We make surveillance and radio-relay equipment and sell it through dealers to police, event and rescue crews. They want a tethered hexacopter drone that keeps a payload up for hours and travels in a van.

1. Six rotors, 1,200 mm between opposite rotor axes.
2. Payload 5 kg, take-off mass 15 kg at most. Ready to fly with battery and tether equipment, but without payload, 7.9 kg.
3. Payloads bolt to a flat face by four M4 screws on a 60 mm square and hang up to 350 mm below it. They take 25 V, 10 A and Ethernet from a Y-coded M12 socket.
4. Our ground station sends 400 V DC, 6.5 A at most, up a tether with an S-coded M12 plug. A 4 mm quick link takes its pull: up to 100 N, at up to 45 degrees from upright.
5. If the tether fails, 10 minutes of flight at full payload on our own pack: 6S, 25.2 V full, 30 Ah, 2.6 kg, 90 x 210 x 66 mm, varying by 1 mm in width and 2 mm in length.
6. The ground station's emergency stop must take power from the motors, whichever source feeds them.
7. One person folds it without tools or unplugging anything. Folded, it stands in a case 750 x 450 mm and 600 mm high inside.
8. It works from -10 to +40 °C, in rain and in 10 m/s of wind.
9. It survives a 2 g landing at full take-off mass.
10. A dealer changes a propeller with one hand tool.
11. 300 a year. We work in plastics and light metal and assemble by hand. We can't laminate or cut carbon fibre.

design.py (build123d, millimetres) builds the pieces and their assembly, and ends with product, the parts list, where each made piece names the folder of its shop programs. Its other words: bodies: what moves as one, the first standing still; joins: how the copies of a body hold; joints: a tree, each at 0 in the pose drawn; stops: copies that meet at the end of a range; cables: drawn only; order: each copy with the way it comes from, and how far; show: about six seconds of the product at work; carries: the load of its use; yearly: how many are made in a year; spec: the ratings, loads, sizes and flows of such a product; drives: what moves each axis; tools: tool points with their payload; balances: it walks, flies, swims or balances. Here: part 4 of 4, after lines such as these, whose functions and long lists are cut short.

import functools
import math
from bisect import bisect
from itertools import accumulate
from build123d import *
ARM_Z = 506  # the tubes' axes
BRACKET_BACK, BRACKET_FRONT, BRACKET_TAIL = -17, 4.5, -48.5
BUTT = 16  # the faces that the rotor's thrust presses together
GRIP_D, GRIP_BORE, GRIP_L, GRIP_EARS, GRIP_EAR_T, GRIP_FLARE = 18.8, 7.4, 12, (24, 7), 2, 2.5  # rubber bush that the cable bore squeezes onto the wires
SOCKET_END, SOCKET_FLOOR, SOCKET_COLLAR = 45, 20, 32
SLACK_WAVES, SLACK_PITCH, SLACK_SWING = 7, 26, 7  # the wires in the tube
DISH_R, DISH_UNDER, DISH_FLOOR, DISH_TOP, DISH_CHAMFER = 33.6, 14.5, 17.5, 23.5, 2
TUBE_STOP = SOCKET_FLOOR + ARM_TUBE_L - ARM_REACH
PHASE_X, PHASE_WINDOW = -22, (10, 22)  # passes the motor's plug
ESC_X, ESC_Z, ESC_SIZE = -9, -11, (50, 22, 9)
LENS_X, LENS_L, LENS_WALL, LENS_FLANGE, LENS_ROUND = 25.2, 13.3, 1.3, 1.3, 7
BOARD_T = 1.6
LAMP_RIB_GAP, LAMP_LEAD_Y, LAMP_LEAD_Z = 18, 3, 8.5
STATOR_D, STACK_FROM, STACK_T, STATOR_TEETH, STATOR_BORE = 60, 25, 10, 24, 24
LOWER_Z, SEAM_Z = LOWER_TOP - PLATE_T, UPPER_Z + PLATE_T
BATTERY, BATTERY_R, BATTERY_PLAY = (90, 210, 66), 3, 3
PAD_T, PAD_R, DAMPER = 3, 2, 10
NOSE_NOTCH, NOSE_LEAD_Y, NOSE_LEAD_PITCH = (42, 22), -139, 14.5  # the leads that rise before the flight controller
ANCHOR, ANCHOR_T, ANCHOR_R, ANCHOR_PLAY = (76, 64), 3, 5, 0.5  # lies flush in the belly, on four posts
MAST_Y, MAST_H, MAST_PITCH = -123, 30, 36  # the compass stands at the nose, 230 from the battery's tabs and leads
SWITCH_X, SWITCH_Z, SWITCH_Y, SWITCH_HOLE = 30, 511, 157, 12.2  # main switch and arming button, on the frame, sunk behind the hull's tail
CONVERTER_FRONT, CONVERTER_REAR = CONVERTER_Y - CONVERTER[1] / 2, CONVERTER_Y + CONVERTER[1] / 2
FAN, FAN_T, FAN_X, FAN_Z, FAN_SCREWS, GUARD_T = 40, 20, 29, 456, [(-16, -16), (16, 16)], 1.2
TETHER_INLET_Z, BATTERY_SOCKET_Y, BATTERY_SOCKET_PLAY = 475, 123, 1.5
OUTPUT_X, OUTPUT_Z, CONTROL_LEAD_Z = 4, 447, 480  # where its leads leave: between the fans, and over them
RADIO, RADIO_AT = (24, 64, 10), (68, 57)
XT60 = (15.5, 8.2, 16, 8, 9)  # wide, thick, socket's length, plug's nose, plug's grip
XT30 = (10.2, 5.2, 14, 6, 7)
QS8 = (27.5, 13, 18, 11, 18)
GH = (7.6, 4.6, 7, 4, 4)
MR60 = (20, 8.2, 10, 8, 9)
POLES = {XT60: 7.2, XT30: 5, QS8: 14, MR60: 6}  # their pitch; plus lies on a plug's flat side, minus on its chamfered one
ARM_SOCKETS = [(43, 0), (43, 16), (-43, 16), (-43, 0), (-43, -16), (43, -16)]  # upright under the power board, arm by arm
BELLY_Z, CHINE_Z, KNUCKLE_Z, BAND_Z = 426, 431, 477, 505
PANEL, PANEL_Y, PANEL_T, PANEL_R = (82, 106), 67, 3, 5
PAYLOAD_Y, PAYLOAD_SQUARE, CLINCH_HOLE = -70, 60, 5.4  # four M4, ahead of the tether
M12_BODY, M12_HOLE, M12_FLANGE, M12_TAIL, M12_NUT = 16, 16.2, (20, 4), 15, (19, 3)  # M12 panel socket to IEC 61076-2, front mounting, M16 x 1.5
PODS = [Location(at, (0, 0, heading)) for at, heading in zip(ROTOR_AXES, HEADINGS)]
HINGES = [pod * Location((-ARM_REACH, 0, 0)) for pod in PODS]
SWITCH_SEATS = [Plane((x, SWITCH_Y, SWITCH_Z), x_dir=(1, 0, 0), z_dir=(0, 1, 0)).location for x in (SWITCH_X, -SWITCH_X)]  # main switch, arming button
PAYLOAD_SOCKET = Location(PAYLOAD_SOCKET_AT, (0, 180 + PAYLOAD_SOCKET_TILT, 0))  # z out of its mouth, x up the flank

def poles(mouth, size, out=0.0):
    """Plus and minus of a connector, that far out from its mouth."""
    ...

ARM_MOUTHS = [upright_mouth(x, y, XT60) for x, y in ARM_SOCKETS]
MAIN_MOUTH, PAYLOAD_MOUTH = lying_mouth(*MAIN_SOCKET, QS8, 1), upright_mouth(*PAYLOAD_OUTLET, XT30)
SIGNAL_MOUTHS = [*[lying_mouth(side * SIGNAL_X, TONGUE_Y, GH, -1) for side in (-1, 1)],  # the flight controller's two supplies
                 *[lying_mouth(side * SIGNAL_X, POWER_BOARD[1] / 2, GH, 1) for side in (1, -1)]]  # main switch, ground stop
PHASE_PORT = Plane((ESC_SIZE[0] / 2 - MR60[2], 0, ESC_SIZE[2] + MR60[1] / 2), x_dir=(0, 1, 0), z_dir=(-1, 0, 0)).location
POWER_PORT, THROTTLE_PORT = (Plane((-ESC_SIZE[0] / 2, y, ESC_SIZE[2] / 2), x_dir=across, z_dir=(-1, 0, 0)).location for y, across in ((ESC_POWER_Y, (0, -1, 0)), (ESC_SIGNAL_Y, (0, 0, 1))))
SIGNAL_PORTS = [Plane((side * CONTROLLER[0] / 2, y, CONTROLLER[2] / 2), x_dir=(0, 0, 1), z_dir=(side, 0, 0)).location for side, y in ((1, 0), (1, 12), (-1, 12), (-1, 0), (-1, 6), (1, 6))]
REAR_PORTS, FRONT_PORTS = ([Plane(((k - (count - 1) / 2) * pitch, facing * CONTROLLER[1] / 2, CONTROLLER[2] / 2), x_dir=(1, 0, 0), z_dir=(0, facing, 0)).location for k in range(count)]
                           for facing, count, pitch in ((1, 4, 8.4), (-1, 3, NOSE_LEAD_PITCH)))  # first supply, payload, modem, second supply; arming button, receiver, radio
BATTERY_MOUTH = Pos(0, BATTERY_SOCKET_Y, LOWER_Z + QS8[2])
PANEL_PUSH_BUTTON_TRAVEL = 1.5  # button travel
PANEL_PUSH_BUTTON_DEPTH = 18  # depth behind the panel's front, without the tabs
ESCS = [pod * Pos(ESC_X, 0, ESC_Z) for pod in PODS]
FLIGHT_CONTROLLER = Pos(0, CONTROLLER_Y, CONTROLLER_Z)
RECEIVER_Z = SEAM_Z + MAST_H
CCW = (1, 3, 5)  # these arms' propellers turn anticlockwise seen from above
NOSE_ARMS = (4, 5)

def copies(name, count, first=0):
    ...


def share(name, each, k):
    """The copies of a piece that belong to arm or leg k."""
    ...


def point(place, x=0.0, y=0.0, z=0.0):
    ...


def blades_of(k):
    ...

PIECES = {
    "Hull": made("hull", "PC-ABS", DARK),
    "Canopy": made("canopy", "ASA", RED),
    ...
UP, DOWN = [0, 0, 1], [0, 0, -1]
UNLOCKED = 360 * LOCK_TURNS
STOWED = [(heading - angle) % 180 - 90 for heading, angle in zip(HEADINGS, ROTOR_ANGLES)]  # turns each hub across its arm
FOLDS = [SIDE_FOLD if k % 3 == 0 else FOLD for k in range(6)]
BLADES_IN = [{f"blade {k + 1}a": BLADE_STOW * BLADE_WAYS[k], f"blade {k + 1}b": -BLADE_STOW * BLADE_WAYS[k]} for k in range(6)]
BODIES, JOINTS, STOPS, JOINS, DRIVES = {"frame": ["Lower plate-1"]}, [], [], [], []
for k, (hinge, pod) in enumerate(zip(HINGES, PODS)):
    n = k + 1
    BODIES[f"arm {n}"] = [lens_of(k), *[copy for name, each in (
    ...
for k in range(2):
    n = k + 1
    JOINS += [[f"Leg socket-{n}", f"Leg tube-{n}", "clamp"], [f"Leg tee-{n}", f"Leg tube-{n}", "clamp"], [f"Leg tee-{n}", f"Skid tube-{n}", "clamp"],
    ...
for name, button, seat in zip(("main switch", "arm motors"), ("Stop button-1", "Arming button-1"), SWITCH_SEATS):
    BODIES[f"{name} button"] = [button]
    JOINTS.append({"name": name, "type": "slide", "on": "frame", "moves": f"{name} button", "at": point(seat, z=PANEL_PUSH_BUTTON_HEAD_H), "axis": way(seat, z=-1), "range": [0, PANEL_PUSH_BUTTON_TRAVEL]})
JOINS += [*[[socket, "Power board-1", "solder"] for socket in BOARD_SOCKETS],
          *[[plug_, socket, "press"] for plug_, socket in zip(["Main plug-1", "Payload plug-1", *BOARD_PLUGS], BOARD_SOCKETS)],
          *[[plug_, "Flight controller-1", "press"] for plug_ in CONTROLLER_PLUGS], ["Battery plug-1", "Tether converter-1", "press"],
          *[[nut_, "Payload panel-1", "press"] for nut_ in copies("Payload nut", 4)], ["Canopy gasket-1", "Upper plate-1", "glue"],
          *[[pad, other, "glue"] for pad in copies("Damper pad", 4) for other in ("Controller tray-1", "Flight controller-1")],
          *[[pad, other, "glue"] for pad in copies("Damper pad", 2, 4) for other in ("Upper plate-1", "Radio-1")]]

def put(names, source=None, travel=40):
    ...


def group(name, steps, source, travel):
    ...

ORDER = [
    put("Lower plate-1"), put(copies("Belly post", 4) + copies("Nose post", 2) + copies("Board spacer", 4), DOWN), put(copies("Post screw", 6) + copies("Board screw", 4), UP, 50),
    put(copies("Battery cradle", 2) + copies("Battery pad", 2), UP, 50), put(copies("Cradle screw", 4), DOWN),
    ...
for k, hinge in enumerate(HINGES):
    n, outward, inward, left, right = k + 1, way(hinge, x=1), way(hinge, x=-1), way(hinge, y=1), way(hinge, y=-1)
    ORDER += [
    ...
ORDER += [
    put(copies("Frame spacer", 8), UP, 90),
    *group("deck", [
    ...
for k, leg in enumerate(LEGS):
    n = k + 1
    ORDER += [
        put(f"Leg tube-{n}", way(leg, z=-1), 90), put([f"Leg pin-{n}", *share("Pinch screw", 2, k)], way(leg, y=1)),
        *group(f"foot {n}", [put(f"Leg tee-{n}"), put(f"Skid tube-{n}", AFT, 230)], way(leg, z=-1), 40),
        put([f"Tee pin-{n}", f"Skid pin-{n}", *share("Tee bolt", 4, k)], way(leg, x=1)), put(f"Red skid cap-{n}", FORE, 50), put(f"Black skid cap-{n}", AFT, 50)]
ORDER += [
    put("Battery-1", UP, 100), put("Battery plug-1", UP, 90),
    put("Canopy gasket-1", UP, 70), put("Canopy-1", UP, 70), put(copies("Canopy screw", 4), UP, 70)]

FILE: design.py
for k in range(6):  # each propeller is built and balanced aside, and comes off by its two hub screws
    ORDER += group(f"propeller {k + 1}", [
        put(f"Propeller hub-{k + 1}"), *[put(share(name, 2, k), UP) for name in ("Blade bush", "Blade ring", "Lower blade washer")], put(blades_of(k), UP),
        put(share("Upper blade washer", 2, k), UP), put(f"Propeller cap-{k + 1}", UP), put(share("Blade bolt", 2, k), UP)], UP, 60)
ORDER.append(put(copies("Hub screw", 12), UP, 60))


def run(body, corners, bend):
    """A cable's way along straight runs between corners, bent round each of them at that radius."""
    corners = [Vector(*corner) for corner in corners]
    ways = [(b - a).normalized() for a, b in zip(corners, corners[1:])]
    stations = [(corners[0], ways[0])]
    for corner, before, after in zip(corners[1:], ways, ways[1:]):
        lead = bend * math.tan(math.radians(before.get_angle(after)) / 2)
        stations += [(corner - before * lead, before), (corner + after * lead, after)]
    stations.append((corners[-1], ways[-1]))
    apart = [station for station, onward in zip(stations, stations[1:]) if (onward[0] - station[0]).length > 1.5] + stations[-1:]
    return [[body, [round(v, 2) for v in at], [round(v, 4) for v in heading]] for at, heading in apart]


def beside(corners, offsets):
    """The same way, moved level to its left by an offset at each corner."""
    moved = []
    for before, corner, after, offset in zip(corners[:1] + corners, corners, corners[1:] + corners[-1:], offsets):
        one, two = (Vector(p[1] - q[1], q[0] - p[0]) for p, q in ((before, corner), (corner, after)))
        one, two = (v.normalized() for v in (one if one.length else two, two if two.length else one))
        moved.append(tuple(Vector(*corner) + (one + two) * (offset / (1 + one.dot(two)))))
    return moved


def cable(d, colour, through):
    return {"d": d, "finish": colour + " rubber", "through": through}


def down_the_tube(k, y, z):
    """From the pod to the hinge. The waves hold the slack that folding the arm draws out."""
    waves = [point(HINGES[k], SOCKET_END + SLACK_PITCH * (n + 1), y, z + SLACK_SWING * (-1) ** n) for n in range(SLACK_WAVES)]
    calm = point(HINGES[k], SOCKET_END + SLACK_PITCH * (SLACK_WAVES + 1), y, z)
    return [point(PODS[k], TUBE_STOP - 12, y, z), calm, *reversed(waves), point(HINGES[k], SOCKET_END, y, z), point(HINGES[k], BUTT, y, z)]

def arm_cables(k):
    """Two 14 AWG wires and a signal lead from the hull through hinge and tube; three phases and the lamp's lead in the pod. Red goes from plus to plus."""
    hinge, pod, arm, side = HINGES[k], PODS[k], f"arm {k + 1}", 1 if k in (0, 1, 5) else -1
    port, grip_end, row = point(FLIGHT_CONTROLLER * SIGNAL_PORTS[k], z=GH[4]), BRACKET_BACK + GRIP_L - 2 * GRIP_FLARE, abs(ARM_SOCKETS[k][0])
    if k % 3 == 0:
        turn, low = -57, 436.5
        power, signal = [(105, -30, ARM_Z), (84, -53, 502), (70, -50, 470), (66, -45, low), (row, -24, low)], [(103, -32, 510), (84, -61, 505), (79, -72, 482), (52, -79, 479), (48, port[1], port[2])]
    elif k in NOSE_ARMS:
        turn, low = -58, 441
        power, signal = [(62, -63, 476), (56, -60, low), (row, -40, low)], [(61, -54, 503), (59, -54, 482), (46, -70, 474), (42, port[1], port[2])]
    else:
        turn, low = -58, 441
        power, signal = [(62, 63, 476), (63, 55, low), (58, 33, low)], [(53, 45, 509), (53, -28, 509), (63, -42, 505), (61, -42, 481), (40, -56, 476), (36, port[1], port[2])]
    wires = []
    for hand, colour, pole, inner, outer in zip((1, -1), ("red", "black"), poles(ARM_MOUTHS[k], XT60, XT60[4]), *[poles(ESCS[k] * POWER_PORT, XT60, XT60[4] + out) for out in (0, 4.5)]):
        way_in = [point(hinge, grip_end, 0, -0.6), point(hinge, turn, 0, -0.6), *[(side * x, y, z) for x, y, z in power], (*ARM_SOCKETS[k], low)]
        way_in = [*beside(way_in, [hand * 1.8] * len(way_in))[:-1], (pole.X, pole.Y, low), pole]
        wires.append(cable(3.4, colour, run(arm, [inner, outer, *down_the_tube(k, -hand * 1.8, -1)], 14) + run("frame", way_in, 10.5)))
    way_out = [*[point(ESCS[k] * THROTTLE_PORT, z=GH[4] + out) for out in (0, 5)], *down_the_tube(k, 0, 2.4)]
    way_in = [point(hinge, grip_end, 0, 2.4), point(hinge, turn - 2, 0, 2.4), *[(side * x, y, z) for x, y, z in signal], port]
    wires.append(cable(2.2, "white", run(arm, way_out, 12) + run("frame", way_in, 9)))
    plug_top = ESC_Z + ESC_SIZE[2]
    for y, colour in ((-POLES[MR60], "yellow"), (0, "red"), (POLES[MR60], "black")):
        wires.append(cable(3, colour, run(arm, [point(ESCS[k] * PHASE_PORT, y, 0, MR60[4]), point(pod, PHASE_X, y, plug_top + MR60[1] / 2), point(pod, PHASE_X, y, STACK_FROM - 2)], 9.2)))
    lamp_way = [(PHASE_X, plug_top + GH[4]), (PHASE_X, LAMP_LEAD_Z), (LENS_X - BOARD_T, LAMP_LEAD_Z)]
    return wires + [cable(1.4, "red", run(arm, [point(pod, x, LAMP_LEAD_Y, z) for x, z in lamp_way], 4.8))]


def hull_cables():
    def lead(d, colour, *corners):
        return cable(d, colour, run("frame", corners, 3.1 * d))

    def from_socket(y, low):
        """Out of the back of the payload's socket, and down under the arms' leads."""
        start, turn = (point(PAYLOAD_SOCKET, 0, y, -M12_TAIL - out) for out in (0, 7.5))
        return start, turn, (-48, turn[1], low)

    wires, over_fans, under_board = [], CONTROL_LEAD_Z, 447
    for side, colour, main, pack, payload in zip((1, -1), ("red", "black"), poles(MAIN_MOUTH, QS8, QS8[4]), poles(BATTERY_MOUTH, QS8, QS8[4]), poles(PAYLOAD_MOUTH, XT30, XT30[4])):
        wires += [lead(6, colour, (side * OUTPUT_X, CONVERTER_FRONT, OUTPUT_Z), (side * OUTPUT_X, 47, OUTPUT_Z), (main.X, 23, main.Z), main),  # 8 AWG
                  lead(6, colour, pack, (pack.X, pack.Y, 546), (side * 30, 117, 552), (side * 36, BATTERY[1] / 2, 552)),
                  lead(2, colour, *from_socket(1.2 * side - 1, under_board), (payload.X, -62 + 3 * side, under_board), (payload.X, payload.Y, under_board), payload),
                  lead(1.4, "red", (side * 36, 51, FAN_Z + FAN / 2), (side * 36, 51, over_fans + 1), (side * 36, CONVERTER_FRONT, over_fans + 1))]
    arming, receiver, radio, first, data, modem, second = (point(FLIGHT_CONTROLLER * port, z=GH[4]) for port in FRONT_PORTS + REAR_PORTS)
    *outlets, switch, stop = (point(mouth, z=GH[4]) for mouth in SIGNAL_MOUTHS)
    switch_stem, button_stem = (point(seat, z=-PANEL_PUSH_BUTTON_DEPTH) for seat in SWITCH_SEATS)
    radio_x, radio_y, radio_z = RADIO_AT[0] - 10, RADIO_AT[1] - RADIO[1] / 2, SEAM_Z + PAD_T + RADIO[2] / 2

    def down_the_nose(port, z):
        return (port[0], NOSE_LEAD_Y, z), (port[0], NOSE_LEAD_Y, port[2]), port

    return wires + [
        lead(2, "white", point(BATTERY_MOUTH, z=QS8[4]), (0, BATTERY_SOCKET_Y, 545), (0, BATTERY[1] / 2, 545)),
        *[lead(2.4, "black", outlet, (outlet[0], outlet[1] - 5, outlet[2]), (supply[0], supply[1] + 5, supply[2]), supply) for outlet, supply in zip(outlets, (first, second))],
        lead(2.2, "green", (-27, CONVERTER_FRONT, over_fans), (-27, 31, over_fans), (-27, 28, 456), (-14, -20, 456), (modem[0], -50, modem[2]), modem),
        lead(2.2, "green", *from_socket(-4.7, under_board + 4), (data[0], -61, under_board + 4), (data[0], -61, data[2]), data),
        lead(1.6, "yellow", (stop[0], CONVERTER_FRONT, over_fans), (stop[0], 37, over_fans), (stop[0], 31, stop[2]), stop),
        lead(1.6, "orange", switch_stem, (SWITCH_X, 128, SWITCH_Z), (53, 118, 515), (53, 90, 515), (66, 45, 515), (66, 45, over_fans), (switch[0], 45, over_fans), (switch[0], 37, over_fans), (switch[0], 31, switch[2]), switch),
        lead(2.4, "black", (0, MAST_Y - 10, RECEIVER_Z), (0, MAST_Y - 10, RECEIVER_Z - 8), *down_the_nose(receiver, SEAM_Z + 9)),
        lead(2.2, "grey", (radio_x, radio_y, radio_z), (radio_x, 10, radio_z), (54, -118, 535), *down_the_nose(radio, 535)),
        lead(2, "blue", button_stem, (-SWITCH_X, 128, SWITCH_Z), (-53, 118, 515), (-53, -112, 515), *down_the_nose(arming, 515))]


def every(joint, values):
    return {f"{joint} {k + 1}": value for k, value in enumerate(values)}


def spun(turns):
    return every("rotor", [STOWED[k] + 360 * turns * (1 if k in CCW else -1) for k in range(6)])


ALL_BLADES_IN = {name: angle for pair in BLADES_IN for name, angle in pair.items()}

product = {
    "name": "Tethered hexacopter, 1200 wheelbase",
    "yearly": 300,
    "pieces": PIECES,
    "bodies": BODIES,
    "joins": JOINS,
    "joints": JOINTS,
    "stops": STOPS,
    "drives": DRIVES,
    "balances": True,
    "tools": [{"on": "Payload panel-1", "at": [0, PAYLOAD_Y, BELLY_Z - PANEL_T], "payload_kg": 5}],
    "carries": [{"on": ["Payload panel-1"], "newtons": 50}],
    # Supply rails
    #   400 V, 6.5 A: ground station (breaker, emergency stop), tether, the M12 inlet in the converter's case, which the tether's third core earths. No lead in the craft carries it.
    #   Battery, 300 A peak: two 8 AWG wires and a QS8 into the converter's backup port. Its ideal diode lets the pack give what full thrust takes beyond 100 A, and all if the tether fails,
    #     and lets nothing back; a 3 A charger refills it. The white lead brings its thermistor, and the converter reports its voltage, current and temperature to the flight controller.
    #   25 V bus: from the converter by two 8 AWG wires and a QS8 to the power board. From there, through its four MOSFETs in the return, two 14 AWG wires and an XT60 to each
    #     60 A speed controller; three phases and an MR60 to its motor (25 A steady, 48 A peak).
    #     The controllers freewheel and let no current back, so the bus needs no sink: the air slows a rotor, to half its thrust in a quarter of a second.
    #     Each loses 6.4 W in a hover, which its pod's cast shell gives to the air at 4 K/W, or 26 K.
    #   25 V, 10 A: from the same switched bus through a fuse and an XT30 to the payload socket.
    #   5 V, 2 A, twice: two regulators on the power board, each with its own fuse straight from the bus and its own black lead to the flight controller, which runs on either;
    #     from there to receiver and radio. The first lead also carries the bus voltage signal and the hold.
    #   5 V, 0.1 A: each speed controller to its lamp board.   12 V, 1 A: the converter to its two fans.
    # Signals: a white lead from the flight controller to each speed controller's optocoupler. The motors are sensorless and have no brake.
    #   Data rides on the tether's cores, and goes by the green leads from the converter's modem to the flight controller and on to the payload; the radio (grey lead) backs it up.
    # Stop: the main switch at the tail (orange lead) carries no supply, and fails on: pressed in, its contact is open and the craft is on. Let out, it must stay closed for a tenth
    #   of a second or more to short the MOSFETs' gates and stop both regulators, and the flight controller's hold bars that while the motors are armed. The canopy is closed with it off.
    #   The ground station's emergency stop closes the converter's stop relay (yellow lead), which shorts the gates: the drives lose tether and battery alike, whatever the flight controller does.
    #   The button beside the switch (blue lead) only allows arming; the motors are started from the ground station, with everyone clear.
    "cables": [wire for k in range(6) for wire in arm_cables(k)] + hull_cables(),
    "order": ORDER,
    "show": [
        {"move": {"main switch": PANEL_PUSH_BUTTON_TRAVEL, "arm motors": PANEL_PUSH_BUTTON_TRAVEL}, "seconds": 0.2},
        {"move": {"arm motors": 0}, "light": True, "seconds": 0.2},
        {"move": spun(1), "seconds": 1},
        {"move": spun(7), "seconds": 2.5, "steady": True},
        {"move": {**ALL_BLADES_IN, **every("lock", [UNLOCKED] * 6)}, "seconds": 1},
        {"move": every("fold", FOLDS), "seconds": 1.2},
        {"move": every("fold", [0] * 6), "seconds": 1},
        {"move": {**dict.fromkeys(ALL_BLADES_IN, 0), **every("lock", [0] * 6)}, "seconds": 0.8}],
    "spec": {
        "grams": 4500 + 2600 + 800,
        "size": [None, None, 600],
        "volts": 25.2,
        "loads": [{"on": f"Motor base-{k + 1}", "newtons": 46, "way": UP, "at": point(pod, z=DISH_FLOOR)} for k, pod in enumerate(PODS[:2])]
                 + [{"on": "Tether anchor-1", "newtons": 100, "way": [0.707, 0, -0.707], "at": [0, 0, BELLY_Z + ANCHOR_T / 2]}]},  # the tether, leaning 45 degrees
}
